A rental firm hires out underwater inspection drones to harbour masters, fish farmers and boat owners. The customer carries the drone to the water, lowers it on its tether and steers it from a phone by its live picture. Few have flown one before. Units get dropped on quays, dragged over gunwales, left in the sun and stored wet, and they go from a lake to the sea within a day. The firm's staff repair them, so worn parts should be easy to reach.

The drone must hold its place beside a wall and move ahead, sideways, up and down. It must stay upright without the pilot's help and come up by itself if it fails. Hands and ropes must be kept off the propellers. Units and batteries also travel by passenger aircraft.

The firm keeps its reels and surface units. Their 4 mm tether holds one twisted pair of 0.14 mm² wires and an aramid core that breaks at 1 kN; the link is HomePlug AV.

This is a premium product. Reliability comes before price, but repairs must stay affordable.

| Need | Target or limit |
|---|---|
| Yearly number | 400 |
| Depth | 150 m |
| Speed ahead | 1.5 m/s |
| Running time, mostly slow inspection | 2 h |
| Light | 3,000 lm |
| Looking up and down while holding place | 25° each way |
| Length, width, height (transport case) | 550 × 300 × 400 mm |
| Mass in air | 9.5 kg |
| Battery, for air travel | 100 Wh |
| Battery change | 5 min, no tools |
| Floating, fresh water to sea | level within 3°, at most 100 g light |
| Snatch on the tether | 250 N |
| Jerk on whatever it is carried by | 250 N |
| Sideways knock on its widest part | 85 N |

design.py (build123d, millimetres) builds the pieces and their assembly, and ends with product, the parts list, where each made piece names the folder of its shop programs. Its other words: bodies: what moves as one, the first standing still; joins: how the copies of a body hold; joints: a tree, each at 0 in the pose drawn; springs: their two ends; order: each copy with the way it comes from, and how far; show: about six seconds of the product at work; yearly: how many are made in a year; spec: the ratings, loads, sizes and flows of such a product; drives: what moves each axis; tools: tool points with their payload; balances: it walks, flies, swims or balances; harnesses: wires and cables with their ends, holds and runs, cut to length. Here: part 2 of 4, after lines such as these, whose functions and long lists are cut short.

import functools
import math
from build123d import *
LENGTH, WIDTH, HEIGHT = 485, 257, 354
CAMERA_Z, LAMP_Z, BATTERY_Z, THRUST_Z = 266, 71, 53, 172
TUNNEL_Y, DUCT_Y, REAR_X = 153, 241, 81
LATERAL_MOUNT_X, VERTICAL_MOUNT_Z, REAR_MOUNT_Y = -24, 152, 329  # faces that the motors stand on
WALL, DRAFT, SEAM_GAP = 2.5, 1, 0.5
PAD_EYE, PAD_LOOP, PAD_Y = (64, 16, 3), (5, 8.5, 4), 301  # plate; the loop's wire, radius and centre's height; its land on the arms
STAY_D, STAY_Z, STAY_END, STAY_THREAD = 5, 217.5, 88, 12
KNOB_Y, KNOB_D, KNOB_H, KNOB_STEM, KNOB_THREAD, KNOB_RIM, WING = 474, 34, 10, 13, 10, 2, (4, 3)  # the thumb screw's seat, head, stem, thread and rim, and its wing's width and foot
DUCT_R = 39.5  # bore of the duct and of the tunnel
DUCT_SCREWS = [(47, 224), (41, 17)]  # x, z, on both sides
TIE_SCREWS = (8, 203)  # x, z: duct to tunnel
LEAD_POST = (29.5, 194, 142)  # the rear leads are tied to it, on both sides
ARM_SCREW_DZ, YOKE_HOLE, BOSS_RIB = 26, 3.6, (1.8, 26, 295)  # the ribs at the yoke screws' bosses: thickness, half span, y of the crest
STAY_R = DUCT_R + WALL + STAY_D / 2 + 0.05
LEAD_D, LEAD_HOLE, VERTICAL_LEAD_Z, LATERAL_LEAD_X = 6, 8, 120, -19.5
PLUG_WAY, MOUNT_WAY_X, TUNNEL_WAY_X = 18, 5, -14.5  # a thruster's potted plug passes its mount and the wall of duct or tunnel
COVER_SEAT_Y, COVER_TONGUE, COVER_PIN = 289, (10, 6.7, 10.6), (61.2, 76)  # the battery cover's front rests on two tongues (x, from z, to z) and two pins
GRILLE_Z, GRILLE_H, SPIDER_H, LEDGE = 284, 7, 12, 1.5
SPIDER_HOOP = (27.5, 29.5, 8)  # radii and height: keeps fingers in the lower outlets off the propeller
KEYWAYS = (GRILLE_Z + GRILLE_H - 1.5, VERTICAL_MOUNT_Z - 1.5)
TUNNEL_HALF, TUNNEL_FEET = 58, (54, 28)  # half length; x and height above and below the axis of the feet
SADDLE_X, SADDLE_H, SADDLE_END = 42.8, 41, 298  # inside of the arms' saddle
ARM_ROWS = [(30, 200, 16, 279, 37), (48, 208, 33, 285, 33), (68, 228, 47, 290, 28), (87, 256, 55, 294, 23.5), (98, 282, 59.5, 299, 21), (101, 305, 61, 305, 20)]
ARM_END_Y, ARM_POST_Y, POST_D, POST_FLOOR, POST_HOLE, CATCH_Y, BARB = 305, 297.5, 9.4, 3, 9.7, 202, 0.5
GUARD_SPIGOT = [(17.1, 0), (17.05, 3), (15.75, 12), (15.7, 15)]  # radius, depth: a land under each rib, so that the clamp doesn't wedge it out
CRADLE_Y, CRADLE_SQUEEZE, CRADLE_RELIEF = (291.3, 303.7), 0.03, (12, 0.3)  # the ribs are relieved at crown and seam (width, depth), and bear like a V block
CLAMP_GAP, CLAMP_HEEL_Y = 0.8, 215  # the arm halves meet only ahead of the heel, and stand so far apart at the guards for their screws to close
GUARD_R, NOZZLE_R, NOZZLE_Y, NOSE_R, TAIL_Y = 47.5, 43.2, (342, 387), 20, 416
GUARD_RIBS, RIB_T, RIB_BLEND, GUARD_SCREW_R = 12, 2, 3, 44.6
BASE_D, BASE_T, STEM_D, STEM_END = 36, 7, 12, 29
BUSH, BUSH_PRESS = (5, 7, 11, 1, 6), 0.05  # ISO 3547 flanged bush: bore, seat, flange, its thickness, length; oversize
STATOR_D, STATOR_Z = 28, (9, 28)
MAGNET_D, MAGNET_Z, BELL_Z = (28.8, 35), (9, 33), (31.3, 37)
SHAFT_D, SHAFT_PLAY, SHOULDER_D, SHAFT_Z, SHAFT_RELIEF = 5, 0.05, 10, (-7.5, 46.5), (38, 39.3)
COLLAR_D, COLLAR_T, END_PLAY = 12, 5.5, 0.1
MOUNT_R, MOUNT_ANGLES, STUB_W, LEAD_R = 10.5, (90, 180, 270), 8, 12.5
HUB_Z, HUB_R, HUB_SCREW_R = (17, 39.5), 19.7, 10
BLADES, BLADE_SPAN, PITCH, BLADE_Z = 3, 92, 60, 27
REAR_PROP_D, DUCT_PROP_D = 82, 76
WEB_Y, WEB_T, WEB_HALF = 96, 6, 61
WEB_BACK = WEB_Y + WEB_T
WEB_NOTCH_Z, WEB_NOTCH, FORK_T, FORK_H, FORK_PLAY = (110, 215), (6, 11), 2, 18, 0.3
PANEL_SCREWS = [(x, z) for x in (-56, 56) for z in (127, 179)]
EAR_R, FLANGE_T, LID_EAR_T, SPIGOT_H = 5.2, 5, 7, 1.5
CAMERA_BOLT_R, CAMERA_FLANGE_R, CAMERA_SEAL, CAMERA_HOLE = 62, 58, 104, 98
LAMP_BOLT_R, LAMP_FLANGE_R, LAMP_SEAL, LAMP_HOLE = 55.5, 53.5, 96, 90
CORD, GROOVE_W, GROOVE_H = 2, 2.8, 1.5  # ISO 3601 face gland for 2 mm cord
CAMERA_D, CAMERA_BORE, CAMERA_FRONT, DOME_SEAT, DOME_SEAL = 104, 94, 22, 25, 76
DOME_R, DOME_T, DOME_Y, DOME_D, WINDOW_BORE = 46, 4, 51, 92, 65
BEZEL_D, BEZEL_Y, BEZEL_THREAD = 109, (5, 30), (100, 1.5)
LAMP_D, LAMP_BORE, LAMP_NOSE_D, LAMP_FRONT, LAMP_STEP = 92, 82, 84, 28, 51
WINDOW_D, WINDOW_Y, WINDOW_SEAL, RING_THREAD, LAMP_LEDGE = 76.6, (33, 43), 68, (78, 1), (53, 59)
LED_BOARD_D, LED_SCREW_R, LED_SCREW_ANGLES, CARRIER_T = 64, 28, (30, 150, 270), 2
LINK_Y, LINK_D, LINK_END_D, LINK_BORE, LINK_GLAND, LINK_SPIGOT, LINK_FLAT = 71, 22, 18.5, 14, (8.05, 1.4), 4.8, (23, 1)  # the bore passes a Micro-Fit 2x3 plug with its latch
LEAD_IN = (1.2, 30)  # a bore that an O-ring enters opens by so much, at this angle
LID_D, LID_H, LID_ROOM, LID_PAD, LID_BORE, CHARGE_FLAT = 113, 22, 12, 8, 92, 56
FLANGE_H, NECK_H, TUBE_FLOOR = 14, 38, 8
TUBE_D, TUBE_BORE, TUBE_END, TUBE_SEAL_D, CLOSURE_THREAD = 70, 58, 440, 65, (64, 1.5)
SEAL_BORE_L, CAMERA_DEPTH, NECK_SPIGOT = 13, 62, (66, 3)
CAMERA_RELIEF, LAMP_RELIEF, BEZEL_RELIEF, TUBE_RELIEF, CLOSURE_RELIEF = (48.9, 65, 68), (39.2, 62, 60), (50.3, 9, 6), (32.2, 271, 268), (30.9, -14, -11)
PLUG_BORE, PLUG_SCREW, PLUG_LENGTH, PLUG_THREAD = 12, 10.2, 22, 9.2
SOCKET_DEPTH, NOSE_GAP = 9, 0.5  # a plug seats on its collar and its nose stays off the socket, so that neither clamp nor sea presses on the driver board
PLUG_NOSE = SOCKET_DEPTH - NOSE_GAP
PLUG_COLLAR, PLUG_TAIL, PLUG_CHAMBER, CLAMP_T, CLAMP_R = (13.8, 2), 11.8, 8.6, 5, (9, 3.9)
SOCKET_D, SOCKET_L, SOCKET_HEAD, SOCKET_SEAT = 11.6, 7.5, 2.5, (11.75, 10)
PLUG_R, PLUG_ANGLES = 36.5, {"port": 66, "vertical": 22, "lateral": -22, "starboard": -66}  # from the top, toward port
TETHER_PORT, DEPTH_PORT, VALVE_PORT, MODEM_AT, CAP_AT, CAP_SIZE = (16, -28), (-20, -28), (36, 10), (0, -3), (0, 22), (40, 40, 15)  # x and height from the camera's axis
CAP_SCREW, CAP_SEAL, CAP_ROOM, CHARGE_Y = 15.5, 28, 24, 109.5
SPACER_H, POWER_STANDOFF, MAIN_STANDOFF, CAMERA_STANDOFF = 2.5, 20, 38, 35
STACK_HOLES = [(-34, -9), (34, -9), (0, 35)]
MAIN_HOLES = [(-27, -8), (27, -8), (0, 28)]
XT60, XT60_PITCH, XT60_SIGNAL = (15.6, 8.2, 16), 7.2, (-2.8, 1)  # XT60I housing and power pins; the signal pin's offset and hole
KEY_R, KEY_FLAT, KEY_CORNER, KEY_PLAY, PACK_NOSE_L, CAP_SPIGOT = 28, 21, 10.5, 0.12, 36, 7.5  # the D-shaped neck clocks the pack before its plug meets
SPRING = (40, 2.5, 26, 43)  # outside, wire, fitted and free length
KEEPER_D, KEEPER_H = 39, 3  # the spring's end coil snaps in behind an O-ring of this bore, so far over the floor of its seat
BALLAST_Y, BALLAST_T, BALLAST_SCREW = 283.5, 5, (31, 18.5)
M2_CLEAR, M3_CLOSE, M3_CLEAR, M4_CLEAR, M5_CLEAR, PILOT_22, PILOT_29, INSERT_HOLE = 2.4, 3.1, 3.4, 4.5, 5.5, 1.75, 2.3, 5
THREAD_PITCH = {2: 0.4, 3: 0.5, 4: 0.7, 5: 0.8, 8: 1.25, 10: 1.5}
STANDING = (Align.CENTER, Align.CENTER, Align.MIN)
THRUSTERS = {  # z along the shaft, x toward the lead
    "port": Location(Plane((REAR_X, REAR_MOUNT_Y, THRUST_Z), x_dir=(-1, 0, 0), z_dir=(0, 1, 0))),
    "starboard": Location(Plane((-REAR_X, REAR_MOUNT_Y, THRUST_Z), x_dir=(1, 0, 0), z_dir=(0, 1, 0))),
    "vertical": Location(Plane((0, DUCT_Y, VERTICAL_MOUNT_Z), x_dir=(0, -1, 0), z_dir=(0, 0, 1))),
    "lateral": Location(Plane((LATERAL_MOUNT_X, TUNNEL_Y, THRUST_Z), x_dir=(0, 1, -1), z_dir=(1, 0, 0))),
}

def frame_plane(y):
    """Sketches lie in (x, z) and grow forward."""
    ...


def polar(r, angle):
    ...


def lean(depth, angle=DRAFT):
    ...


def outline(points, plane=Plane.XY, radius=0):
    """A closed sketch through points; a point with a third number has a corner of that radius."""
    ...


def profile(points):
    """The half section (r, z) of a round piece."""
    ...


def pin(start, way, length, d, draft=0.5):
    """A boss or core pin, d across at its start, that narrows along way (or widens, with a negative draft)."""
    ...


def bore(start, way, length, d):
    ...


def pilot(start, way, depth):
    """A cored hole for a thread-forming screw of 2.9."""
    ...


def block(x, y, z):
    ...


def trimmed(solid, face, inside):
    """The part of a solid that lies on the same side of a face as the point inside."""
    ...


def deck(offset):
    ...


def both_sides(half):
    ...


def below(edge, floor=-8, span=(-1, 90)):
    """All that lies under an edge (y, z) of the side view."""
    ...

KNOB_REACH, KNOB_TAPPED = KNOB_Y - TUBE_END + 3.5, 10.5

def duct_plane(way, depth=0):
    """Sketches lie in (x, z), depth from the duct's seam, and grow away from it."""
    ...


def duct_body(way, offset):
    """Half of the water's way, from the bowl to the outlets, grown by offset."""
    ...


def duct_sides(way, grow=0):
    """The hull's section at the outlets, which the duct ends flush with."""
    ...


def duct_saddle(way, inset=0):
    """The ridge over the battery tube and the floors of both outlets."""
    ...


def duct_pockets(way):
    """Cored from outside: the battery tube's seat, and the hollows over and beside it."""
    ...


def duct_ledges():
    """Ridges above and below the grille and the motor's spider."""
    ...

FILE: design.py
def duct_half(way):
    half = block((-90, 90), sorted((DUCT_Y, DUCT_Y + way * 70)), (0, 360))
    with BuildPart() as duct:
        add(duct_body(way, WALL))
        add(duct_sides(way), mode=Mode.INTERSECT)
        add(both_sides(trimmed(block((0, 70), (170, 310), (315, 360)), deck(-WALL - 0.3), (5, DUCT_Y, 355))), mode=Mode.SUBTRACT)
        with BuildSketch(duct_plane(way)), Locations((0, DUCT_SCREWS[0][1])):
            SlotCenterToCenter(2 * DUCT_SCREWS[0][0], 7.5)
        extrude(amount=WALL)
        add(duct_body(way, 0) - duct_saddle(way), mode=Mode.SUBTRACT)
        add(duct_pockets(way), mode=Mode.SUBTRACT)
        add(duct_ledges() & half)
        for z in KEYWAYS:
            with BuildSketch(duct_plane(way)), Locations((0, z)):
                Rectangle(2 * DUCT_R + 10, 2.9)
            extrude(amount=2.1, mode=Mode.SUBTRACT)
    return duct.part


def make_front_duct():
    with BuildPart() as duct:
        add(duct_half(-1))
        for s in (-1, 1):
            for x, z in DUCT_SCREWS:
                add(pin((s * x, DUCT_Y - 1, z), (0, -1, 0), 10.5, 6.4, DRAFT))
                add(pilot((s * x, DUCT_Y - 11.5, z), (0, 1, 0), 12.5), mode=Mode.SUBTRACT)
            with BuildSketch(frame_plane(CATCH_Y)), Locations((s * (DUCT_R + WALL / 2 + BARB + 0.1), THRUST_Z)):  # the arms snap over this rib
                Rectangle(WALL, 14)
            extrude(amount=CATCH_Y - DUCT_Y, taper=-0.55)
            x, z = TIE_SCREWS
            add(bore((s * x, DUCT_Y - DUCT_R - WALL, z), (0, 1, 0), 4.2, 6.5))
            add(bore((s * x, DUCT_Y - DUCT_R - 5, z), (0, 1, 0), 10, M3_CLEAR), mode=Mode.SUBTRACT)
        with BuildSketch(frame_plane(DUCT_Y - 30)), Locations((0, VERTICAL_LEAD_Z)):  # the thruster's plug passes
            Circle(PLUG_WAY / 2)
        extrude(amount=20, taper=-DRAFT, mode=Mode.SUBTRACT)
    return duct.part


def ballast_core(side, grow=0):
    return pin((side * BALLAST_SCREW[0], DUCT_Y, BALLAST_SCREW[1]), (0, 1, 0), 22 + grow, 5.6 + grow, 0.6)


def insert_hole(mouth, d, depth):
    """Runs forward: straight where the insert for a thread d sits, then with draft."""
    seat = 2 * d + 1
    return bore(mouth, (0, -1, 0), seat, d + 1) + pin(Vector(mouth) - Vector(0, seat, 0), (0, -1, 0), depth - seat, d + 1, 0.6)


def boss_ribs():
    """A spine and two cross ribs spread the tether's pull from the yoke screws' bosses over the duct's wall"""
    thickness, span, crest = BOSS_RIB
    foot = DUCT_Y + math.sqrt((DUCT_R + WALL) ** 2 - span ** 2)
    with BuildPart() as ribs:
        with BuildSketch(frame_plane(crest)), Locations((0, THRUST_Z)):
            Rectangle(thickness, 2 * ARM_SCREW_DZ + 20)
            with GridLocations(0, 2 * ARM_SCREW_DZ, 1, 2):
                Rectangle(2 * span + 4, thickness)
        extrude(amount=crest - foot + 3, taper=-0.6)
        side = [(span + 0.5, foot - 3), (span, foot + 3), (6, crest + 1)]
        extrude(outline([*side, *[(-x, y) for x, y in side[::-1]]]), amount=HEIGHT, dir=(0, 0, 1), mode=Mode.INTERSECT)
    return ribs.part


def make_duct_stay():  # a long U-bolt about the duct's axis, which hands the tether's pull to the web plate
    with BuildPart() as stay:
        with BuildLine():
            Line((STAY_R, STAY_END - DUCT_Y), (STAY_R, 0))
            CenterArc((0, 0), STAY_R, 0, 180)
            Line((-STAY_R, 0), (-STAY_R, STAY_END - DUCT_Y))
        with BuildSketch(frame_plane(STAY_END - DUCT_Y)), Locations((STAY_R, 0)):
            Circle(STAY_D / 2)
        sweep()
    return stay.part


def make_rear_duct():
    with BuildPart() as bosses:
        for s in (-1, 1):
            add(pin((0, SADDLE_END - lean(ARM_SCREW_DZ + 3), THRUST_Z + s * ARM_SCREW_DZ), (0, -1, 0), 16, 8, -DRAFT))
        add(boss_ribs())
        add(bore((0, DUCT_Y, 0), (0, 0, 1), HEIGHT, 2 * DUCT_R + WALL), mode=Mode.SUBTRACT)
        for s in (-1, 1):
            add(insert_hole((0, SADDLE_END, THRUST_Z + s * ARM_SCREW_DZ), 3, 14), mode=Mode.SUBTRACT)
    with BuildPart() as duct:
        add(duct_half(1))
        add(bosses.part)
        for s in (-1, 1):
            for x, z in DUCT_SCREWS:
                add(bore((s * x, DUCT_Y, z), (0, 1, 0), 3, M3_CLEAR), mode=Mode.SUBTRACT)
            seat = (s * BALLAST_SCREW[0], BALLAST_Y, BALLAST_SCREW[1])
            add(pin(seat, (0, -1, 0), BALLAST_Y - DUCT_Y - 1, 10, -0.55))
            add(insert_hole(seat, 4, 18), mode=Mode.SUBTRACT)  # takes the whole screw when no plate is fitted
            add(ballast_core(s), mode=Mode.SUBTRACT)
            x, z0, z1 = COVER_TONGUE
            with BuildSketch(frame_plane(BALLAST_Y - 2)), Locations((s * x, 11.5)):
                Rectangle(3, 12)
            extrude(amount=BALLAST_Y - DUCT_Y - 4, taper=-0.55)
            with BuildSketch(frame_plane(BALLAST_Y - 2)), Locations((s * x, (z0 + z1) / 2)):
                Rectangle(3, z1 - z0)
            extrude(amount=BALLAST_Y - 2 - COVER_SEAT_Y, taper=2)
            add(pin((s * COVER_PIN[0], COVER_SEAT_Y, COVER_PIN[1]), (0, -1, 0), 8.8, 4, -4))
    return duct.part


def duct_ring(height):
    """The rim of the grille and of the spider, widest at its two keys."""
    r = DUCT_R - 0.15
    with BuildPart() as ring:
        revolve(profile([(r - 1.9, 0), (r - lean(height), 0), (r, height - 2.8), (r, height), (r - 2.2, height), (r - 2.2, height - 2.8)]), Axis.Z)
        for s in (-1, 1):
            add(block(sorted((s * (r - 1), s * (r + WALL))), (-2, 2), (height - 2.8, height - 0.2)))
    return ring.part


def make_duct_grille():
    with BuildPart() as grille:
        add(duct_ring(GRILLE_H))
        with BuildSketch(Plane.XY.offset(GRILLE_H - 2.8)):
            Circle(27)
            Circle(25, mode=Mode.SUBTRACT)
            with PolarLocations(9, 12):
                Rectangle(34, 2, rotation=50, align=(Align.MIN, Align.CENTER))
            Circle(11)
            Circle(DUCT_R - 1, mode=Mode.INTERSECT)
        extrude(amount=2.8)
    return grille.part


def motor_mount():
    """A cup on four struts; the motor stands on z = 0."""
    with BuildPart() as mount:
        with BuildSketch():
            Circle(NOSE_R)
            for angle in (45, -45):
                Rectangle(2 * DUCT_R + 2, 2.8, rotation=angle)
        extrude(amount=-9, taper=2)
        with BuildSketch(Plane.XY.offset(-3)):
            Circle(NOSE_R - 2.7)
        extrude(amount=-7, taper=-2, mode=Mode.SUBTRACT)
        extrude(mount_holes(), amount=-3, mode=Mode.SUBTRACT)
    return mount.part


def mount_holes(plane=Plane.XY):
    with BuildSketch(plane) as holes:
        Circle(COLLAR_D / 2 + 1.2)
        with Locations((MOUNT_WAY_X, 0)):
            Circle(PLUG_WAY / 2)
        SlotCenterPoint((LEAD_R / 2, 0), (LEAD_R, 0), LEAD_HOLE)
        with Locations([polar(MOUNT_R, a) for a in MOUNT_ANGLES]):
            Circle(M3_CLEAR / 2)
    return holes.sketch


def make_motor_spider():
    with BuildPart() as spider:
        add(motor_mount())
        Cylinder(DUCT_R - 1, 40, mode=Mode.INTERSECT)
        r0, r1, height = SPIDER_HOOP
        revolve(profile([(r0 + lean(height), -height), (r1 - lean(height), -height), (r1, 0), (r0, 0)]), Axis.Z)
        with Locations((0, 0, -SPIDER_H)):
            add(duct_ring(SPIDER_H), rotation=(0, 0, 90))
    return spider.part


def tunnel_bore(grow=0):
    """Widens from the motor's face to both mouths."""
    r, end = DUCT_R + grow, TUNNEL_HALF + 0.01 * bool(grow)
    with BuildPart() as water:
        revolve(outline([(-end, 0), (-end, r + 3), (-end + 5, r + 0.4, 8), (LATERAL_MOUNT_X, r), (end - 5, r + 0.8, 8), (end, r + 3), (end, 0)]), Axis.X)
    return water.part


def tunnel_moulding():  # about its own axis
    r, end, (foot_x, foot_z) = DUCT_R + WALL, TUNNEL_HALF, TUNNEL_FEET
    front, back = WEB_BACK - TUNNEL_Y, DUCT_Y - DUCT_R - WALL - TUNNEL_Y
    with BuildPart() as tunnel:
        rim = [(end, r + 4), (end - 2, r + 4), (end - 7, r + 0.6, 3)]
        revolve(outline([(-end, 0), *[(-p[0], *p[1:]) for p in rim], (LATERAL_MOUNT_X, r), *rim[::-1], (end, 0)]), Axis.X)
        for s in (-1, 1):
            for z in (-foot_z, foot_z):
                add(pin((s * foot_x, front, z), (0, 1, 0), 26, 6.4, -0.6))
                add(pilot((s * foot_x, front, z), (0, 1, 0), 16), mode=Mode.SUBTRACT)
            tie = (s * TIE_SCREWS[0], back, TIE_SCREWS[1] - THRUST_Z)
            add(pin(tie, (0, -1, 0), 24, 6.2, -0.6))
            add(pilot(tie, (0, -1, 0), 16), mode=Mode.SUBTRACT)
            add(pin((s * LEAD_POST[0], back, LEAD_POST[2] - THRUST_Z), (0, -1, 0), 22, 3.6, -DRAFT))
        add(tunnel_bore(), mode=Mode.SUBTRACT)
        add(motor_mount().moved(Location((0, -TUNNEL_Y, -THRUST_Z)) * THRUSTERS["lateral"]))
    return tunnel.part


def make_tunnel():
    with BuildPart() as tunnel:
        add(tunnel_moulding())
        add(bore((TUNNEL_WAY_X, *polar(DUCT_R - 3, -45)), (0, 1, -1), 10, PLUG_WAY), mode=Mode.SUBTRACT)
    return tunnel.part


def arm(inset):
    """The upper half of the port arm, from inside the saddle to the guard's nose; with an inset, the room in it."""
    sections = []
    for x0, y0, x1, y1, h in ARM_ROWS:
        lead, trail, drop = Vector(x0, y0), Vector(x1, y1), Vector(0, 0, -2)
        along = (trail - lead).normalized()
        lead, trail, up = lead + along * inset, trail - along * inset * (1 + 0.2 * abs(along.Y)), Vector(0, 0, h - inset)
        middle = (lead + trail) / 2
        arc = Edge.make_spline([middle + (lead - middle) * c + up * s for c, s in (polar(1, a) for a in range(0, 181, 12))], [(0, 0, 1), (0, 0, -1)], parameters=list(range(16)))
        sections.append(Wire([arc, Edge.make_line(trail, middle + drop), Edge.make_line(middle + drop, lead)]))
    return Solid.make_loft(sections)


def arm_saddle(grow, top):
    """The U that slides over the duct from behind, with its rounded tail."""
    with BuildPart() as saddle:
        for z in (0, top):
            x, end = SADDLE_X + grow + lean(SADDLE_H - z, 0.6), SADDLE_END + grow - lean(z)
            with BuildSketch(Plane.XY.offset(z)):
                with BuildLine():
                    Polyline((0, CATCH_Y - 10), (x, CATCH_Y - 10), (x, DUCT_Y))
                    Bezier((x, DUCT_Y), (x, end - 22), (30, end), (5, end))
                    Line((5, end), (0, end))
                    mirror(about=Plane.YZ)
                make_face()
        loft(ruled=True)
    return saddle.part


def arm_throat():
    """Where the duct passes through the saddle's top."""
    with BuildPart() as throat:
        with BuildSketch(), Locations((0, DUCT_Y - 50)):
            SlotCenterToCenter(100, 2 * SADDLE_X - 0.2, rotation=90)
        extrude(amount=SADDLE_H + 1)
    return throat.part


def spigot_room(grow):
    """The port guard's spigot in the arm's mouth, grown."""
    section = [(0, 0), *[(r + grow, depth) for r, depth in GUARD_SPIGOT], (0, GUARD_SPIGOT[-1][1])]
    with BuildPart() as room:
        revolve(profile(section), Axis.Z)
    return room.part.moved(Location(Plane((REAR_X, ARM_END_Y, 0), x_dir=(0, 0, -1), z_dir=(0, -1, 0))))


def cradle():
    """Two ribs in the port arm's mouth, which the arm's screw closes on the guard's spigot."""
    width, depth = CRADLE_RELIEF
    with BuildPart() as reliefs:
        with BuildSketch(frame_plane(ARM_END_Y)), Locations((REAR_X, 0)):
            for angle in (0, 90):
                Rectangle(2 * NOSE_R, width, rotation=angle)
        extrude(amount=GUARD_SPIGOT[-1][1])
        add(spigot_room(depth), mode=Mode.INTERSECT)
    with BuildPart() as ribs:
        with BuildSketch(), Locations([(REAR_X, y) for y in CRADLE_Y]):
            Rectangle(2 * NOSE_R + 2, 1.6)
        extrude(amount=30, taper=-0.6)
        add(arm(WALL / 2), mode=Mode.INTERSECT)
        add(spigot_room(-CRADLE_SQUEEZE), mode=Mode.SUBTRACT)
        add(reliefs.part, mode=Mode.SUBTRACT)
    return ribs.part


def clamp_gap():
    """The wedge that each arm half's seam and posts stand back by."""
    rise = CLAMP_GAP / 2 / (ARM_END_Y - CLAMP_HEEL_Y)
    return below([(CLAMP_HEEL_Y, 0), (TAIL_Y, rise * (TAIL_Y - CLAMP_HEEL_Y))], span=(-WIDTH, WIDTH))


def anchor_land(grow=0, back=PAD_Y):
    """The flat on the saddle's back that the pad eye is screwed to."""
    length, width, _ = PAD_EYE
    return block((-width / 2 - grow, width / 2 + grow), (SADDLE_END + 1, back), (0, length / 2 + grow))


def ribbed_post():
    """The screw's boss, ribbed out to the size of the post that it meets."""
    with BuildPart() as post:
        with BuildSketch(), Locations((-REAR_X, ARM_POST_Y)):
            for angle in (0, 90):
                Rectangle(POST_D + 2, 2, rotation=angle)
        extrude(amount=19, taper=-0.6)
        add(pin((-REAR_X, ARM_POST_Y, 0), (0, 0, 1), 19, POST_D, -0.6), mode=Mode.INTERSECT)
        add(pin((-REAR_X, ARM_POST_Y, 0), (0, 0, 1), 19, 6.4, -0.6))
    return post.part


def make_arm_half():  # both arms in one, the upper half; turned over it is the lower one
    with BuildPart() as half:
        add(arm_saddle(WALL, SADDLE_H))
        with BuildSketch(Plane.YZ):
            with Locations((DUCT_Y + 62, 0)):
                SlotCenterToCenter(120, 2 * SADDLE_H + 1)
            with Locations((CATCH_Y + 6, 0)):
                Rectangle(20, 16)
        extrude(amount=60, both=True, mode=Mode.INTERSECT)
        add(both_sides(arm(0)))
        add(both_sides(arm(WALL)), mode=Mode.SUBTRACT)
        add(arm_saddle(0, SADDLE_H - WALL), mode=Mode.SUBTRACT)
        add(arm_throat(), mode=Mode.SUBTRACT)
        split(bisect_by=Plane.XY)
        for s in (-1, 1):
            x = DUCT_R + WALL + 0.1
            extrude(outline([(s * x, CATCH_Y - 0.1), (s * x, CATCH_Y - 1), (s * (x + 2), CATCH_Y - 3.9), (s * (x + 2), CATCH_Y - 0.1)]), amount=3, dir=(0, 0, 1))
        add([ribs := cradle(), ribs.mirror(Plane.YZ)])
        add(pin((REAR_X, ARM_POST_Y, 0), (0, 0, 1), 18.5, POST_D, -0.6))
        add(pin((REAR_X, ARM_POST_Y, POST_FLOOR), (0, 0, 1), 20, 6, -0.6), mode=Mode.SUBTRACT)
        add(bore((REAR_X, ARM_POST_Y, 0), (0, 0, 1), POST_FLOOR + 1, M3_CLEAR), mode=Mode.SUBTRACT)
        add(ribbed_post())
        add(pilot((-REAR_X, ARM_POST_Y, 0), (0, 0, 1), 17), mode=Mode.SUBTRACT)
        add(anchor_land())
        add(bore((0, SADDLE_END - 3, ARM_SCREW_DZ), (0, 1, 0), 8, YOKE_HOLE), mode=Mode.SUBTRACT)
        add(clamp_gap(), mode=Mode.SUBTRACT)
    return half.part

def cage(band, z0, z1):
    """Ribs cut from a revolved band; they thicken from z0 to z1."""
    with BuildPart() as ribs:
        with BuildSketch(Plane.XY.offset(z0)), PolarLocations(30, GUARD_RIBS):
            Rectangle(42, RIB_T)
        extrude(amount=z1 - z0, taper=-0.7)
        revolve(profile(band), Axis.Z, mode=Mode.INTERSECT)
    return ribs.part


def rib_blends():
    """The round corners of the guard's windows, where its ribs run into the nozzle."""
    x, z, r = RIB_T / 2, NOZZLE_FRONT + 0.1, RIB_BLEND
    with BuildPart() as blend:
        with BuildSketch(Plane.YZ.offset(NOZZLE_R)):
            with Locations((0, z + 0.5)):
                Rectangle(2 * (x + r), r + 0.5, align=(Align.CENTER, Align.MAX))
            with Locations((x + r, z - r), (-x - r, z - r)):
                Circle(r, mode=Mode.SUBTRACT)
        extrude(amount=GUARD_R - NOZZLE_R)
        revolve(profile([(NOZZLE_R + 0.6, z + 1), (GUARD_R - 1.5, z + 1), (GUARD_R - 2.8, z - r), (NOZZLE_R + 0.7, z - r)]), Axis.Z, mode=Mode.INTERSECT)
    return [blend.part.rotate(Axis.Z, 360 / GUARD_RIBS * k) for k in range(GUARD_RIBS)]


def guard_screws():
    return [polar(GUARD_SCREW_R, a) for a in range(45, 360, 90)]


GUARD_NOSE, NOZZLE_FRONT, NOZZLE_END = [y - REAR_MOUNT_Y for y in (ARM_END_Y, *NOZZLE_Y)]
GUARD_RIB_BACK = [(19, GUARD_NOSE + 8), (35, GUARD_NOSE + 19.5, 27), (NOZZLE_R + 0.1, NOZZLE_FRONT + 2.6)]
GUARD_HOOP = (33, 35, -11.5, -8.7)
CAGE_RIB_FRONT = [(NOZZLE_R, 0), (14.5, 13)]


def guard_moulding():  # along the shaft from the motor's face
    nose, front, back = GUARD_NOSE, NOZZLE_FRONT, NOZZLE_END
    r0, r1, z0, z1 = GUARD_HOOP
    with BuildPart() as guard:
        revolve(profile([(0, 0), (15.2, 0), (15.5, nose + 3.5), (17.7, nose + 3.5), (17.95, 0), (NOSE_R, 0), (NOSE_R + 0.3, nose + 8.7), (NOSE_R, nose),
                         *[(r, nose - depth) for r, depth in GUARD_SPIGOT], (13.9, nose - GUARD_SPIGOT[-1][1]), (13.5, -3), (0, -3)]), Axis.Z)
        revolve(profile([(NOZZLE_R, front + 2), (NOZZLE_R + 1, front), (GUARD_R - 1, front), (GUARD_R, front + 2), (GUARD_R - 0.5, back), (NOZZLE_R + 0.5, back)]), Axis.Z)
        add(cage([(19, nose + 1), (39, nose + 15, 30), (GUARD_R - 1.2, front + 1.4), *GUARD_RIB_BACK[::-1]], nose, front + 2))
        add(rib_blends())
        revolve(profile([(r0, z0), (r1, z0), (r1, z1), (r0, z1)]), Axis.Z)
        extrude(mount_holes(), amount=-3, mode=Mode.SUBTRACT)
        add(lead_notch(), mode=Mode.SUBTRACT)
        for x, y in guard_screws():
            add(pin((x, y, back), (0, 0, -1), back - front - 2, 4.4, -0.55))
            add(bore((x, y, back), (0, 0, -1), 7.5, PILOT_22), mode=Mode.SUBTRACT)
    return guard.part


def lead_notch():
    with BuildPart() as notch:
        with BuildSketch(), Locations((LEAD_R + 0.5, 0)):
            Rectangle(LEAD_HOLE, LEAD_HOLE + 0.4)
        extrude(amount=-18, taper=DRAFT)
    return notch.part


def make_guard():
    with BuildPart() as guard:
        add(guard_moulding())
        add(bore((0, -NOSE_R, ARM_POST_Y - REAR_MOUNT_Y), (0, 1, 0), 2 * NOSE_R, POST_HOLE), mode=Mode.SUBTRACT)
    return guard.part


def make_rear_cage():  # along the shaft from the nozzle's end
    tip = TAIL_Y - NOZZLE_Y[1]
    with BuildPart() as rear:
        revolve(profile([(NOZZLE_R + 0.5, 0), (GUARD_R - 0.5, 0), (GUARD_R - 0.6, 3), (NOZZLE_R + 0.7, 3)]), Axis.Z)
        revolve(profile([(13.7, 6), (15.7, 6), (15.9, 12.5), (11, tip, 11), (0, tip), (0, tip - 2.2), (9.3, tip - 2.2, 8.8), (13.5, 12.5)]), Axis.Z)
        add(cage([(13, 19), (GUARD_R - 1, 2.9), (GUARD_R - 1, 0), *CAGE_RIB_FRONT], 20, -1))
        with BuildSketch(), Locations(guard_screws()):
            Circle(2.8)
        extrude(amount=3)
        for x, y in guard_screws():
            add(bore((x, y, 3), (0, 0, 1), 5, 4.8), mode=Mode.SUBTRACT)
            add(bore((x, y, 0), (0, 0, 1), 3, 2.4), mode=Mode.SUBTRACT)
    return rear.part


# ================================================================ thruster
def chamfered(points, c=0.4):
    """A half section with its outer corners broken by c."""
    area = sum(a[0] * b[1] - b[0] * a[1] for a, b in zip(points, points[1:] + points[:1]))
    out = []
    for before, corner, after in zip(points[-1:] + points, points, points[1:] + points[:1]):
        a, p, b = (Vector(*q[:2]) for q in (before, corner, after))
        size = corner[2] if len(corner) > 2 else c
        square = abs((p - a).normalized().dot((b - p).normalized())) < 0.01
        if size and p.X > 0 and square and (p - a).cross(b - p).Z * area > 0:
            out += [tuple(p + (q - p).normalized() * size)[:2] for q in (a, b)]
        else:
            out.append(corner[:2])
    return out


def gland(r, floor, z, width):
    """An O-ring groove in a half section, from z on."""
    return [(r, z, 0), (floor, z, 0), (floor, z + width, 0), (r, z + width, 0)]


def relief(floor, z0, z1):
    return [(floor, z0), (floor, z1)]


def tube_section(inside, outside, z0, z1):
    return [(inside / 2, z0), (outside / 2, z0), (outside / 2, z1), (inside / 2, z1)]


def holes(places, d, z0, z1):
    """Drills the piece that is being built."""
    add([bore((x, y, min(z0, z1)), (0, 0, 1), abs(z1 - z0), d) for x, y in places], mode=Mode.SUBTRACT)


def tapped(places, d, z, depth):
    """Blind threads from the face at z, with the tap drill's hole beyond them."""
    holes(places, d, z, z + depth)
    holes(places, d - THREAD_PITCH[d], z, z + depth + math.copysign(1.6 * THREAD_PITCH[d], depth))


MOTOR_BASE = chamfered([(BUSH[1] / 2, 0), (BASE_D / 2, 0), (BASE_D / 2, BASE_T), (7.5, BASE_T), (7.5, STATOR_Z[0]),
                        (STEM_D / 2 - 0.03, STATOR_Z[0]), (STEM_D / 2 - 0.03, STEM_END), (BUSH[1] / 2, STEM_END)])
ROTOR_BELL = chamfered([(SHAFT_D / 2, BELL_Z[0]), (MAGNET_D[0] / 2 - 0.03, BELL_Z[0]), (MAGNET_D[0] / 2 - 0.03, MAGNET_Z[1]),
                        (MAGNET_D[1] / 2, MAGNET_Z[1]), (MAGNET_D[1] / 2, BELL_Z[1]), (SHAFT_D / 2, BELL_Z[1])], 0.3)
JOURNAL_R, SHOULDER_Z = (SHAFT_D - SHAFT_PLAY) / 2, STEM_END + BUSH[3] + END_PLAY
SHAFT = chamfered([(0, SHAFT_Z[0]), (JOURNAL_R, SHAFT_Z[0]), (JOURNAL_R, SHOULDER_Z), (SHOULDER_D / 2, SHOULDER_Z, 0.2), (SHOULDER_D / 2, BELL_Z[0], 0.2), (JOURNAL_R, BELL_Z[0]),
                   (JOURNAL_R, SHAFT_RELIEF[0], 0), (1.5, SHAFT_RELIEF[0]), (1.5, SHAFT_RELIEF[1]), (2, SHAFT_RELIEF[1], 0), (2, SHAFT_Z[1], 0.5), (0, SHAFT_Z[1])])
COLLAR = chamfered(tube_section(SHAFT_D, COLLAR_D, 0, COLLAR_T), 0.3)
COLLAR_Z = -BUSH[3] - END_PLAY - COLLAR_T
MOUNT_HOLES = [polar(MOUNT_R, a) for a in MOUNT_ANGLES]
HUB_SCREWS = [polar(HUB_SCREW_R, a) for a in (0, 180)]
FLUSH_HOLES = [polar(HUB_SCREW_R, a) for a in (60, 120, 240, 300)]


def make_motor_base():
    with BuildPart() as base:
        revolve(profile(MOTOR_BASE), Axis.Z)
        with BuildSketch():
            SlotCenterPoint((LEAD_R + 5, 0), (LEAD_R, 0), STUB_W)
        extrude(amount=BASE_T, mode=Mode.SUBTRACT)
        holes(MOUNT_HOLES, 3, 0, BASE_T)
    return base.part


def make_stator():
    with BuildPart() as stator:
        revolve(profile(chamfered(tube_section(STEM_D, STATOR_D, *STATOR_Z), 0.5)), Axis.Z)
        with BuildSketch(Plane.XY.offset(STATOR_Z[0] + 2)), PolarLocations(STATOR_D / 2, 9, 20):
            Rectangle(2, 2)
        extrude(amount=15, mode=Mode.SUBTRACT)
        with BuildSketch(Plane.XY.offset(0.5)):  # the potted root of the lead keys it to the base
            SlotCenterPoint((LEAD_R + 0.5, 0), (LEAD_R, 0), STUB_W - 0.2)
        extrude(amount=7.5)
        add(block((9, 13), (-2.5, 2.5), (7, 10)))
    return stator.part


def make_magnet_ring():
    with BuildPart() as ring:
        revolve(profile(tube_section(*MAGNET_D, *MAGNET_Z)), Axis.Z)
        with BuildSketch(Plane.XY.offset(MAGNET_Z[0])), PolarLocations(MAGNET_D[0] / 2, 12, 15):
            Rectangle(3.6, 1.2)
        extrude(amount=19, mode=Mode.SUBTRACT)
    return ring.part


def make_rotor_bell():
    with BuildPart() as bell:
        revolve(profile(ROTOR_BELL), Axis.Z)
        holes(HUB_SCREWS, 3, *BELL_Z)
        holes(FLUSH_HOLES, 4, *BELL_Z)
    return bell.part


def make_shaft():
    with BuildPart() as shaft:
        revolve(profile(SHAFT), Axis.Z)
    return shaft.part


def make_collar():
    with BuildPart() as collar:
        revolve(profile(COLLAR), Axis.Z)
        add(bore((0, 0, COLLAR_T / 2), (0, 1, 0), COLLAR_D, 3), mode=Mode.SUBTRACT)
    return collar.part


def flanged_bush(inside, outside, flange, thickness, length):
    with BuildPart() as bush:
        revolve(profile(tube_section(inside, outside + BUSH_PRESS, thickness - length, 0)), Axis.Z)
        revolve(profile(tube_section(inside, flange, 0, thickness)), Axis.Z)
    return bush.part


def make_bush():
    return flanged_bush(*BUSH)


def blade_station(share, hand):
    """The radial plane at a share (-1 to 1) of a blade's span, and the blade's height there."""
    angle = share * BLADE_SPAN / 2
    return Plane.XZ.rotated((0, 0, hand * angle + 60)), BLADE_Z + PITCH * angle / 360


def under_blades(hand, outside):
    """The three sectors below the blades, from the hub's wall outward; here the hub's draft runs the other way."""
    with BuildPart() as sector:
        for k in range(-4, 5):
            plane, z = blade_station(k / 4, hand)
            add(outline([(HUB_R - 0.8, 0), (outside, 0), (outside, z), (HUB_R - 0.8, z)], plane))
        loft()
    return [sector.part.rotate(Axis.Z, 360 / BLADES * k) for k in range(BLADES)]


def propeller(diameter, hand):
    with BuildPart() as blade:
        for k in range(-4, 5):
            plane, z = blade_station(k / 4, hand)
            tip, root = diameter / 2 - 0.1 - 8 * (k / 4) ** 4, 1.3 - 0.85 * (k / 4) ** 2
            add(outline([(HUB_R - 1, z - root), (tip, z - 0.45), (tip, z + 0.45), (HUB_R - 1, z + root)], plane))
        loft()
    with BuildPart() as screw:
        cup = MAGNET_D[1] / 2 + 0.15
        revolve(profile([(SHAFT_D / 2 + 0.1, BELL_Z[1]), (cup, BELL_Z[1]), (cup + 0.3, HUB_Z[0]), (HUB_R + 0.4, HUB_Z[0]), (HUB_R, HUB_Z[1], 2.5), (SHAFT_D / 2 + 0.1, HUB_Z[1])]), Axis.Z)
        add([sector - pin((0, 0, 0), (0, 0, 1), HUB_Z[1], 2 * HUB_R - 1.3, -DRAFT) for sector in under_blades(hand, HUB_R + 2)], mode=Mode.SUBTRACT)
        with PolarLocations(0, BLADES):
            add(blade.part)
        holes(HUB_SCREWS, 3.2, BELL_Z[1], HUB_Z[1])
        holes(FLUSH_HOLES, 4, BELL_Z[1], HUB_Z[1])
    return screw.part


def make_port_propeller():
    return propeller(REAR_PROP_D, -1)


def make_starboard_propeller():
    return propeller(REAR_PROP_D, 1)


def make_duct_propeller():
    return propeller(DUCT_PROP_D, 1)


# ================================================================ pressure body
CAMERA_BOLTS = [polar(CAMERA_BOLT_R, a) for a in (330, 30, 90, 150, 210, 270)]
LAMP_BOLTS = [polar(LAMP_BOLT_R, a) for a in range(0, 360, 60)]
LED_SCREWS = [polar(LED_SCREW_R, a) for a in LED_SCREW_ANGLES]
CAP_SCREWS = [(CAP_AT[0] + x, CAP_AT[1] + y) for x in (-CAP_SCREW, CAP_SCREW) for y in (-CAP_SCREW, CAP_SCREW)]
COMPASS_HOLE = (0, CAP_AT[1] - 6)
NECK_AT = (0, BATTERY_Z - LAMP_Z)


def from_behind(place):
    """A place (x to port, height) in the sketch of a piece that faces aft."""
    return -place[0], place[1]


def plug_screws(centre, turn):
    return [(centre[0] + x, centre[1] + y) for x, y in (polar(PLUG_SCREW, turn), polar(-PLUG_SCREW, turn))]


THRUSTER_PORTS = {name: polar(PLUG_R, 90 + a) for name, a in PLUG_ANGLES.items()}
THRUSTER_PORT_SCREWS = [p for name, a in PLUG_ANGLES.items() for p in plug_screws(THRUSTER_PORTS[name], a)]
CAMERA_HOUSING = chamfered([
    (CAMERA_BORE / 2, -SPIGOT_H), (CAMERA_HOLE / 2 - 0.05, -SPIGOT_H), (CAMERA_HOLE / 2 - 0.05, 0), (CAMERA_BOLT_R + EAR_R + 1, 0, 0), (CAMERA_BOLT_R + EAR_R + 1, FLANGE_T, 0),
    (CAMERA_D / 2, FLANGE_T), (CAMERA_D / 2, CAMERA_RELIEF[1]), *relief(*CAMERA_RELIEF), (BEZEL_THREAD[0] / 2, CAMERA_RELIEF[2], 0), (BEZEL_THREAD[0] / 2, WEB_Y - CAMERA_FRONT, 1),
    (DOME_D / 2 + 0.2, WEB_Y - CAMERA_FRONT), (DOME_D / 2 + 0.2, WEB_Y - DOME_SEAT), (WINDOW_BORE / 2, WEB_Y - DOME_SEAT), (WINDOW_BORE / 2, CAMERA_DEPTH), (CAMERA_BORE / 2, CAMERA_DEPTH)])
LAMP_HOUSING = chamfered([
    (LAMP_BORE / 2, -SPIGOT_H), (LAMP_HOLE / 2 - 0.05, -SPIGOT_H), (LAMP_HOLE / 2 - 0.05, 0), (LAMP_BOLT_R + EAR_R + 1, 0, 0), (LAMP_BOLT_R + EAR_R + 1, FLANGE_T, 0),
    (LAMP_D / 2, FLANGE_T), (LAMP_D / 2, WEB_Y - LAMP_STEP - 3), (LAMP_NOSE_D / 2, WEB_Y - LAMP_STEP), (LAMP_NOSE_D / 2, WEB_Y - LAMP_FRONT, 0.8), (RING_THREAD[0] / 2, WEB_Y - LAMP_FRONT, 0),
    (RING_THREAD[0] / 2, LAMP_RELIEF[1], 0), *relief(*LAMP_RELIEF), (38.5, LAMP_RELIEF[2], 0), (38.5, WEB_Y - WINDOW_Y[1]), (WINDOW_BORE / 2, WEB_Y - WINDOW_Y[1]),
    (WINDOW_BORE / 2, WEB_Y - LAMP_LEDGE[0]), (23, WEB_Y - LAMP_LEDGE[0]), (23, WEB_Y - LAMP_LEDGE[1]), (LAMP_BORE / 2, WEB_Y - LAMP_LEDGE[1])])
BEZEL = [(BEZEL_THREAD[0] / 2, 0), (BEZEL_D / 2 - 0.5, 0), (BEZEL_D / 2, 0.5), (BEZEL_D / 2, 24), (BEZEL_D / 2 - 1, 25), (BEZEL_D / 2 - 3, 25), (35.5, 11.5), (35.5, 9),
         *relief(*BEZEL_RELIEF), (BEZEL_THREAD[0] / 2, BEZEL_RELIEF[2])]
LAMP_RING = [(33.5, 0), (38.4, 0), (RING_THREAD[0] / 2, 0.6), (RING_THREAD[0] / 2, 4.4), (38.4, 5), (34.3, 5), (33.5, 4.2)]
LINK_Z = (LAMP_Z + LAMP_D / 2 - LINK_FLAT[1], CAMERA_Z - CAMERA_D / 2 + LINK_FLAT[1])
LINK_HALF = (LINK_Z[1] - LINK_Z[0]) / 2
LINK_END = [(LINK_D / 2, LINK_HALF), (LINK_END_D / 2 - 0.03, LINK_HALF), *gland(LINK_END_D / 2 - 0.03, LINK_GLAND[0], LINK_HALF + LINK_GLAND[1], 2),
            (LINK_END_D / 2 - 0.03, LINK_HALF + LINK_SPIGOT), (LINK_BORE / 2, LINK_HALF + LINK_SPIGOT)]
LINK_TUBE = chamfered([(p[0], -p[1], *p[2:]) for p in LINK_END[::-1]] + LINK_END)
TUBE_Y = WEB_BACK + NECK_H
TUBE_L = TUBE_END - TUBE_Y
BATTERY_TUBE = chamfered([
    (NECK_SPIGOT[0] / 2 + 0.05, 0), (TUBE_D / 2, 0, 1), (TUBE_D / 2, TUBE_L), (TUBE_SEAL_D / 2 + 0.6, TUBE_L), (TUBE_SEAL_D / 2, TUBE_L - 1.5), (TUBE_SEAL_D / 2, TUBE_L - SEAL_BORE_L), (CLOSURE_THREAD[0] / 2, TUBE_L - SEAL_BORE_L, 0),
    (CLOSURE_THREAD[0] / 2, TUBE_RELIEF[1], 0), *relief(*TUBE_RELIEF), (TUBE_BORE / 2, TUBE_RELIEF[2], 1), (TUBE_BORE / 2, NECK_SPIGOT[1] + 0.2), (NECK_SPIGOT[0] / 2 + 0.05, NECK_SPIGOT[1] + 0.2)])
CLOSURE_GLANDS, CLOSURE_GLAND, CLOSURE_Z, SPRING_SEAT = (-9.4, -5), (31, 2.65), (-28, 6), -12  # the thread still holds by 7 when the seals let go
SPRING_SEAT_R = SPRING[0] / 2 + 0.5
CLOSURE = chamfered([
    (0, SPRING_SEAT), (SPRING_SEAT_R, SPRING_SEAT), *gland(SPRING_SEAT_R, KEEPER_D / 2 + CORD, SPRING_SEAT - KEEPER_H, -CLOSURE_GLAND[1]),
    (SPRING_SEAT_R, CLOSURE_Z[0], 1), (CLOSURE_THREAD[0] / 2, CLOSURE_Z[0], 1),
    (CLOSURE_THREAD[0] / 2, CLOSURE_RELIEF[1], 0), *relief(*CLOSURE_RELIEF),
    (TUBE_SEAL_D / 2 - 0.04, CLOSURE_RELIEF[2], 0),
    *[p for z in CLOSURE_GLANDS for p in gland(TUBE_SEAL_D / 2 - 0.04, CLOSURE_GLAND[0], z, CLOSURE_GLAND[1])],
    (TUBE_SEAL_D / 2 - 0.04, 0), (TUBE_D / 2, 0), (TUBE_D / 2, CLOSURE_Z[1], 1), (0, CLOSURE_Z[1])])
FLUTES = [polar(TUBE_D / 2 + 3, a) for a in range(15, 360, 30)]
SPANNER_HOLES = [polar(22, a) for a in (0, 180)]
PLUG_GLANDS, PLUG_GLAND_R, PLUG_CUP = (-7.4, -4), 4.8, (7.5, -1.5)
PLUG = chamfered([(PLUG_CUP[0] / 2, -PLUG_NOSE, 0), (PLUG_BORE / 2 - 0.03, -PLUG_NOSE), *[p for z in PLUG_GLANDS for p in gland(PLUG_BORE / 2 - 0.03, PLUG_GLAND_R, z, 2)], (PLUG_BORE / 2 - 0.03, 0),
                  (PLUG_COLLAR[0] / 2, 0, 0), (PLUG_COLLAR[0] / 2, PLUG_COLLAR[1], 0), (PLUG_TAIL / 2, PLUG_COLLAR[1]), (PLUG_TAIL / 2, PLUG_LENGTH), (PLUG_CHAMBER / 2, PLUG_LENGTH, 0),
                  (PLUG_CHAMBER / 2, 0), (PLUG_CUP[0] / 2, 0, 0)])
LID_SECTION = chamfered([(0, LID_PAD), (LID_BORE / 2, LID_PAD), (LID_BORE / 2, -SPIGOT_H), (CAMERA_HOLE / 2 - 0.05, -SPIGOT_H), (CAMERA_HOLE / 2 - 0.05, 0), (CAMERA_BOLT_R + EAR_R + 1, 0, 0),
                         (CAMERA_BOLT_R + EAR_R + 1, LID_EAR_T, 0), (LID_D / 2, LID_EAR_T), (LID_D / 2, LID_H - 6), (LID_D / 2 - 6, LID_H), (0, LID_H)])
CHARGE_THREAD, CHARGE_RELIEF, CHARGE_CAP_D, CHARGE_CAP_H = (12, 1), (6.2, 11, 9), 18, 13.5
CHARGE_FLANGE, CHARGE_SKIRT, CHARGE_GLAND = (14.6, 5.5), (14, 5), (5.8, 7.2)  # the cap's skirt closes over an O-ring in the socket's groove
CHARGE_CAP = chamfered([((CHARGE_SKIRT[0] + LEAD_IN[0]) / 2, 0), (CHARGE_CAP_D / 2, 0), (CHARGE_CAP_D / 2, CHARGE_CAP_H, 1), (0, CHARGE_CAP_H), (0, CHARGE_RELIEF[1]), *relief(*CHARGE_RELIEF),
                        (CHARGE_THREAD[0] / 2, CHARGE_RELIEF[2], 0), (CHARGE_THREAD[0] / 2, CHARGE_SKIRT[1], 0), (CHARGE_SKIRT[0] / 2, CHARGE_SKIRT[1]), (CHARGE_SKIRT[0] / 2, 1.2)])
CHARGE_FLUTES = [polar(CHARGE_CAP_D / 2 + 0.8, a) for a in range(0, 360, 30)]


def lead_in(mouth, way, d):
    """Cuts the cone that leads an O-ring or a socket into a bore."""
    wider, angle = LEAD_IN
    add(pin(Vector(mouth) - Vector(way) * SPIGOT_H, way, SPIGOT_H + wider, d + wider + 2 * lean(SPIGOT_H, angle), angle), mode=Mode.SUBTRACT)


def link_port(barrel_d, way):
    """Cuts the link tube's bore and its spot face into a barrel, above (1) or below (-1)."""
    seat = (0, way * (barrel_d / 2 - LINK_FLAT[1]), WEB_Y - LINK_Y)
    add([bore(seat, (0, way, 0), 5, LINK_FLAT[0]), bore(seat, (0, -way, 0), 10, LINK_END_D)], mode=Mode.SUBTRACT)
    lead_in(seat, (0, -way, 0), LINK_END_D)


def eared(r, bolts, z):
    """A round flange with an ear at each bolt."""
    with BuildSketch(Plane.XY.offset(z)) as flange:
        Circle(r)
        for x, y in bolts:
            with Locations(Location((x, y, 0), math.degrees(math.atan2(-y, -x)))):
                Circle(EAR_R)
        fillet([v for v in flange.vertices() if min(math.dist((v.X, v.Y), b) for b in bolts) < EAR_R + 1], 7)
    return flange.sketch


def face_gland(seal, z, way, at=(0, 0)):
    """Cuts the groove for an O-ring of that bore into the face at z."""
    with BuildSketch(Plane.XY.offset(z)) as groove, Locations(at):
        Circle(seal / 2 + GROOVE_W)
        Circle(seal / 2, mode=Mode.SUBTRACT)
    extrude(groove.sketch, amount=way * GROOVE_H, mode=Mode.SUBTRACT)


def web_outline():
    depth, height = WEB_NOTCH
    notches = [p for z in WEB_NOTCH_Z for p in ((WEB_HALF, z - height / 2, 1), (WEB_HALF - depth, z - height / 2, 1), (WEB_HALF - depth, z + height / 2, 1), (WEB_HALF, z + height / 2, 1))]
    side = [(31, 16.5, 6), (WEB_HALF, 68, 6), *notches, (WEB_HALF, 300, 6)]
    return outline([*side, (0, 334.5, 6), *[(-x, z, r) for x, z, r in side[::-1]]])


WEB_BOLTS = [(x, CAMERA_Z + z) for x, z in CAMERA_BOLTS] + [(x, LAMP_Z + z) for x, z in LAMP_BOLTS]
TUNNEL_SCREWS = [(s * TUNNEL_FEET[0], THRUST_Z + t * TUNNEL_FEET[1]) for s in (-1, 1) for t in (-1, 1)]
STAY_HOLES = [(s * STAY_R, STAY_Z) for s in (-1, 1)]


def make_web_plate():
    with BuildPart() as web:
        extrude(web_outline(), amount=WEB_T, dir=(0, 0, 1))
        holes([(0, CAMERA_Z)], CAMERA_HOLE, 0, WEB_T)
        holes([(0, LAMP_Z)], LAMP_HOLE, 0, WEB_T)
        holes(WEB_BOLTS, M4_CLEAR, 0, WEB_T)
        holes(STAY_HOLES, M5_CLEAR, 0, WEB_T)
        holes(TUNNEL_SCREWS, M3_CLEAR, 0, WEB_T)
        holes(PANEL_SCREWS, 3, 0, WEB_T)
    return web.part


def make_camera_housing():
    with BuildPart() as housing:
        revolve(profile(CAMERA_HOUSING), Axis.Z)
        extrude(eared(CAMERA_FLANGE_R, CAMERA_BOLTS, -5), amount=WEB_Y, mode=Mode.INTERSECT)
        holes(CAMERA_BOLTS, M4_CLEAR, 0, FLANGE_T)
        face_gland(CAMERA_SEAL, 0, 1)
        face_gland(DOME_SEAL, WEB_Y - DOME_SEAT, -1)
        link_port(CAMERA_D, -1)
    return housing.part


def make_lamp_housing():
    with BuildPart() as housing:
        revolve(profile(LAMP_HOUSING), Axis.Z)
        extrude(eared(LAMP_FLANGE_R, LAMP_BOLTS, -5), amount=WEB_Y, mode=Mode.INTERSECT)
        holes(LAMP_BOLTS, M4_CLEAR, 0, FLANGE_T)
        holes(LED_SCREWS, 3, WEB_Y - LAMP_LEDGE[1], WEB_Y - LAMP_LEDGE[0])
        face_gland(LAMP_SEAL, 0, 1)
        face_gland(WINDOW_SEAL, WEB_Y - WINDOW_Y[1], -1)
        link_port(LAMP_D, 1)
    return housing.part


def make_link_tube():
    with BuildPart() as tube:
        revolve(profile(LINK_TUBE), Axis.Z)
    return tube.part


def lid_room():
    """The lid's deeper hollow; it stays thick where the plug and the sensor sit."""
    with BuildSketch() as room:
        Circle(LID_BORE / 2)
        with Locations((0, -16)):
            Rectangle(LID_BORE, LID_BORE, align=(Align.CENTER, Align.MAX), mode=Mode.SUBTRACT)
        fillet(room.vertices().filter_by_position(Axis.Y, -17, -15), 7)
    return room.sketch


def make_camera_lid():
    tether = from_behind(TETHER_PORT)
    with BuildPart() as lid:
        revolve(profile(LID_SECTION), Axis.Z)
        extrude(eared(CAMERA_FLANGE_R, CAMERA_BOLTS, -5), amount=WEB_Y, mode=Mode.INTERSECT)
        add(block((CHARGE_FLAT, 70), (-20, 20), (0, LID_H)), mode=Mode.SUBTRACT)
        extrude(lid_room(), amount=LID_ROOM, mode=Mode.SUBTRACT)
        holes(CAMERA_BOLTS, M4_CLEAR, 0, LID_EAR_T)
        face_gland(CAMERA_SEAL, 0, 1)
        face_gland(CAP_SEAL, LID_H, -1, CAP_AT)
        holes([tether], PLUG_BORE, LID_H - SOCKET_DEPTH - 1, LID_H)
        holes([tether], SOCKET_SEAT[0], LID_H - SOCKET_DEPTH - SOCKET_HEAD, LID_H)
        holes([tether], SOCKET_SEAT[1], 0, LID_H)
        lead_in((*tether, LID_H), (0, 0, -1), PLUG_BORE)
        holes([from_behind(DEPTH_PORT), from_behind(VALVE_PORT)], 10, 0, LID_H)
        holes([COMPASS_HOLE], 9, 0, LID_H)
        tapped(plug_screws(tether, 0), 4, LID_H, -PLUG_THREAD)
        tapped(CAP_SCREWS, 3, LID_H, -6)
        tapped(MAIN_HOLES, 3, LID_ROOM, 7)
        add(bore((LID_BORE / 2 - 2, 0, CHARGE_Y - WEB_BACK), (1, 0, 0), 20, 8), mode=Mode.SUBTRACT)
    return lid.part


def flange_boss():
    """The raised back of the battery flange, which carries the plugs and the neck."""
    r, neck, drop = 47, TUBE_D / 2 + 0.3, -NECK_AT[1]
    touch = -math.degrees(math.asin((r - neck) / drop))
    (x0, y0), (x1, y1) = polar(r, touch), polar(neck, touch)
    with BuildSketch() as boss:
        with BuildLine():
            ThreePointArc((x0, y0), (0, r), (-x0, y0))
            ThreePointArc((-x1, y1 - drop), (0, -drop - neck), (x1, y1 - drop))
            for s in (-1, 1):
                Line((s * x0, y0), (s * x1, y1 - drop))
        make_face()
    return boss.sketch


def plug_window():
    with BuildSketch() as window, Locations(NECK_AT):
        RectangleRounded(XT60[0] + 2, XT60[1] + 2, 2.5)
    return window.sketch


def pack_key(z, inset=0, at=(0, 0)):
    """The D of the neck's bore and of the pack's nose."""
    with BuildSketch(Plane((*at, z))) as key:
        Circle(KEY_R - inset)
        with Locations((0, KEY_FLAT - inset)):
            Rectangle(2 * KEY_R, KEY_R, align=(Align.CENTER, Align.MIN), mode=Mode.SUBTRACT)
        fillet([v for v in key.vertices() if v.Y > 1], KEY_CORNER - inset)
    return key.sketch


def make_battery_flange():
    with BuildPart() as flange:
        extrude(eared(LAMP_FLANGE_R, LAMP_BOLTS, 0), amount=LID_EAR_T)
        extrude(flange_boss(), amount=FLANGE_H)
        with Locations(NECK_AT):
            Cylinder(TUBE_D / 2, NECK_H, align=STANDING)
            Cylinder(NECK_SPIGOT[0] / 2, NECK_H + NECK_SPIGOT[1], align=STANDING)
        revolve(profile(tube_section(LAMP_HOLE - 4, LAMP_HOLE - 0.1, -SPIGOT_H, 0)), Axis.Z)
        with Locations([(x, y, -SPACER_H) for x, y in STACK_HOLES]):
            Cylinder(3, SPACER_H, align=STANDING)
        extrude(pack_key(TUBE_FLOOR, at=NECK_AT), amount=NECK_H, mode=Mode.SUBTRACT)
        extrude(plug_window(), amount=TUBE_FLOOR, mode=Mode.SUBTRACT)
        holes(LAMP_BOLTS, M4_CLEAR, 0, LID_EAR_T)
        face_gland(LAMP_SEAL, 0, 1)
        holes(THRUSTER_PORTS.values(), PLUG_BORE, 0, FLANGE_H)
        for port in THRUSTER_PORTS.values():
            lead_in((*port, FLANGE_H), (0, 0, -1), PLUG_BORE)
            lead_in((*port, 0), (0, 0, 1), PLUG_BORE)
        tapped(THRUSTER_PORT_SCREWS, 4, FLANGE_H, -PLUG_THREAD)
        tapped(STACK_HOLES, 3, -SPACER_H, 5.5)
    return flange.part


def make_battery_tube():
    with BuildPart() as tube:
        revolve(profile(BATTERY_TUBE), Axis.Z)
    return tube.part


def make_battery_closure():
    with BuildPart() as closure:
        revolve(profile(CLOSURE), Axis.Z)
        tapped([(0, 0)], KNOB_THREAD, CLOSURE_Z[1], -KNOB_TAPPED)
        holes(SPANNER_HOLES, 5, 1, CLOSURE_Z[1])
        holes(FLUTES, 8, 1.5, CLOSURE_Z[1])
    return closure.part


def make_battery_spring():
    with BuildPart() as spring:
        revolve(profile(tube_section(SPRING[0] - 2 * SPRING[1], SPRING[0], 0, SPRING[2])), Axis.Z)
    return spring.part


def make_plug():  # round and slim: it passes the motor mounts on its lead, and turns in its bore until its key enters
    with BuildPart() as plug:
        revolve(profile(PLUG), Axis.Z)
    return plug.part


def clamp_outline():
    middle, ear = CLAMP_R
    sine = (middle - ear) / PLUG_SCREW
    return outline([p for s in (1, -1) for p in ((s * middle / sine, 0, ear), (0, s * middle / math.sqrt(1 - sine ** 2), middle))])


CLAMP_BORES, CLAMP_SLOT = (PLUG_COLLAR[0] + 0.2, PLUG_TAIL + 0.2), LEAD_D + 0.4


def make_plug_clamp():  # goes over the lead by its slot, and holds the plug's collar down
    with BuildPart() as clamp:
        extrude(clamp_outline(), amount=CLAMP_T, dir=(0, 0, 1))
        holes([(0, 0)], CLAMP_BORES[0], 0, PLUG_COLLAR[1])
        holes([(0, 0)], CLAMP_BORES[1], 0, CLAMP_T)
        add(block((-CLAMP_SLOT / 2, CLAMP_SLOT / 2), (-2 * CLAMP_R[0], 0), (0, CLAMP_T)), mode=Mode.SUBTRACT)
        holes(plug_screws((0, 0), 0), M4_CLEAR, 0, CLAMP_T)
    return clamp.part


CONTACTS, INSERT_L, CUP_L = [polar(2.3, a) for a in (30, 150, 270)], PLUG_NOSE + PLUG_CUP[1], 4


def contact_key(play=0):
    """Longer than the pins, so that they can't touch the socket until it has entered."""
    return block((-0.8 - play, 0.8 + play), (2.2 - play, 3.6 + play), (-6.5 - 5 * play, 0))


def make_pin_insert():
    with BuildPart() as insert:
        Cylinder(PLUG_CUP[0] / 2 - 0.05, INSERT_L, align=STANDING)
        with Locations([(x, y, -5) for x, y in CONTACTS]):
            Cylinder(1, 5 + INSERT_L + CUP_L, align=STANDING)
        add(contact_key())
    return insert.part


def make_potting():  # round the solder cups, 8 of bare cores and 12 of jacket; the cable in it is not drawn
    with BuildPart() as resin:
        add([bore((0, 0, PLUG_CUP[1]), (0, 0, 1), -PLUG_CUP[1], PLUG_CUP[0]), bore((0, 0, 0), (0, 0, 1), PLUG_LENGTH - 0.5, PLUG_CHAMBER)])
        holes(CONTACTS, 2, PLUG_CUP[1], PLUG_CUP[1] + CUP_L)
    return resin.part

def socket_body(tail_d):
    with BuildPart() as insert:
        revolve(profile(chamfered([(0, -SOCKET_HEAD), (SOCKET_D / 2, -SOCKET_HEAD, 0), (SOCKET_D / 2, 0, 0.6), (0, 0)])), Axis.Z)
        add(bore((0, 0, -SOCKET_L), (0, 0, 1), SOCKET_L - SOCKET_HEAD, tail_d))
        holes(CONTACTS, 2, -5.5, 0)
        add(contact_key(0.05), mode=Mode.SUBTRACT)
    return insert.part


def make_socket_insert():
    return socket_body(SOCKET_D)


def make_tether_socket():  # its head rests on a step in the lid
    return socket_body(SOCKET_SEAT[1] - 0.2)


def dome_ball(radius):
    return Solid.make_sphere(radius).moved(Location((0, 0, DOME_SEAT - DOME_Y), (0, 90, 0)))


def make_dome():  # from its seat forward
    with BuildPart() as dome:
        add(dome_ball(DOME_R))
        split(bisect_by=Plane.XY)
        add(pin((0, 0, 0), (0, 0, 1), DOME_T, DOME_D, DRAFT))
        add(dome_ball(DOME_R - DOME_T), mode=Mode.SUBTRACT)
    return dome.part


def make_bezel():
    with BuildPart() as bezel:
        revolve(profile(BEZEL), Axis.Z)
    return bezel.part


LAMP_WINDOW = chamfered([(0, 0), (WINDOW_D / 2, 0), (WINDOW_D / 2, WINDOW_Y[1] - WINDOW_Y[0]), (0, WINDOW_Y[1] - WINDOW_Y[0])])
RING_PINS = [polar(36.1, a) for a in (45, 225)]


def make_lamp_window():
    with BuildPart() as window:
        revolve(profile(LAMP_WINDOW), Axis.Z)
    return window.part


def make_lamp_ring():
    with BuildPart() as ring:
        revolve(profile(LAMP_RING), Axis.Z)
        holes(RING_PINS, 2, 2.5, 5)
    return ring.part


def make_compass_cap():
    width, length, height = CAP_SIZE
    with BuildPart() as cap:
        with BuildSketch(), Locations(CAP_AT):
            RectangleRounded(width, length, 5)
        extrude(amount=height)
        holes([CAP_AT], CAP_ROOM, 0, height - 4)
        holes(CAP_SCREWS, M3_CLEAR, 0, height)
    return cap.part


def make_charge_cap():
    with BuildPart() as cap:
        revolve(profile(CHARGE_CAP), Axis.Z)
        holes(CHARGE_FLUTES, 3, CHARGE_SKIRT[1] + 1, CHARGE_CAP_H)
    return cap.part


def make_charge_socket():  # M12 circular connector, IEC 61076-2-101
    (flange, seat), land, r = CHARGE_FLANGE, CHARGE_SKIRT[0] / 2 - 0.05, CHARGE_THREAD[0] / 2
    step, rim = seat + CHARGE_SKIRT[1] - 0.2, seat + CHARGE_RELIEF[1]
    with BuildPart() as socket:
        revolve(profile([(0, -10), (4, -10), (4, 0), (flange / 2, 0), (flange / 2, seat), (land, seat), *gland(land, *CHARGE_GLAND, 2), (land, step), (r, step),
                         (r, rim), (4.2, rim), (4.2, rim - 6), (0, rim - 6)]), Axis.Z)
    return socket.part


def make_relief_valve():  # lets a cell's gas out; its core unscrews for the vacuum test
    with BuildPart() as valve:
        with BuildSketch():
            RegularPolygon(8, 6, major_radius=False)
        extrude(amount=6)
        revolve(profile(chamfered([(0, 6), (7, 6, 0), (7, 18, 1), (0, 18)])), Axis.Z)
        add(bore((0, 0, 0), (0, 0, -1), LID_H - LID_ROOM, 10))
        holes([polar(4, a) for a in range(0, 360, 60)], 2, 15, 18)
    return valve.part
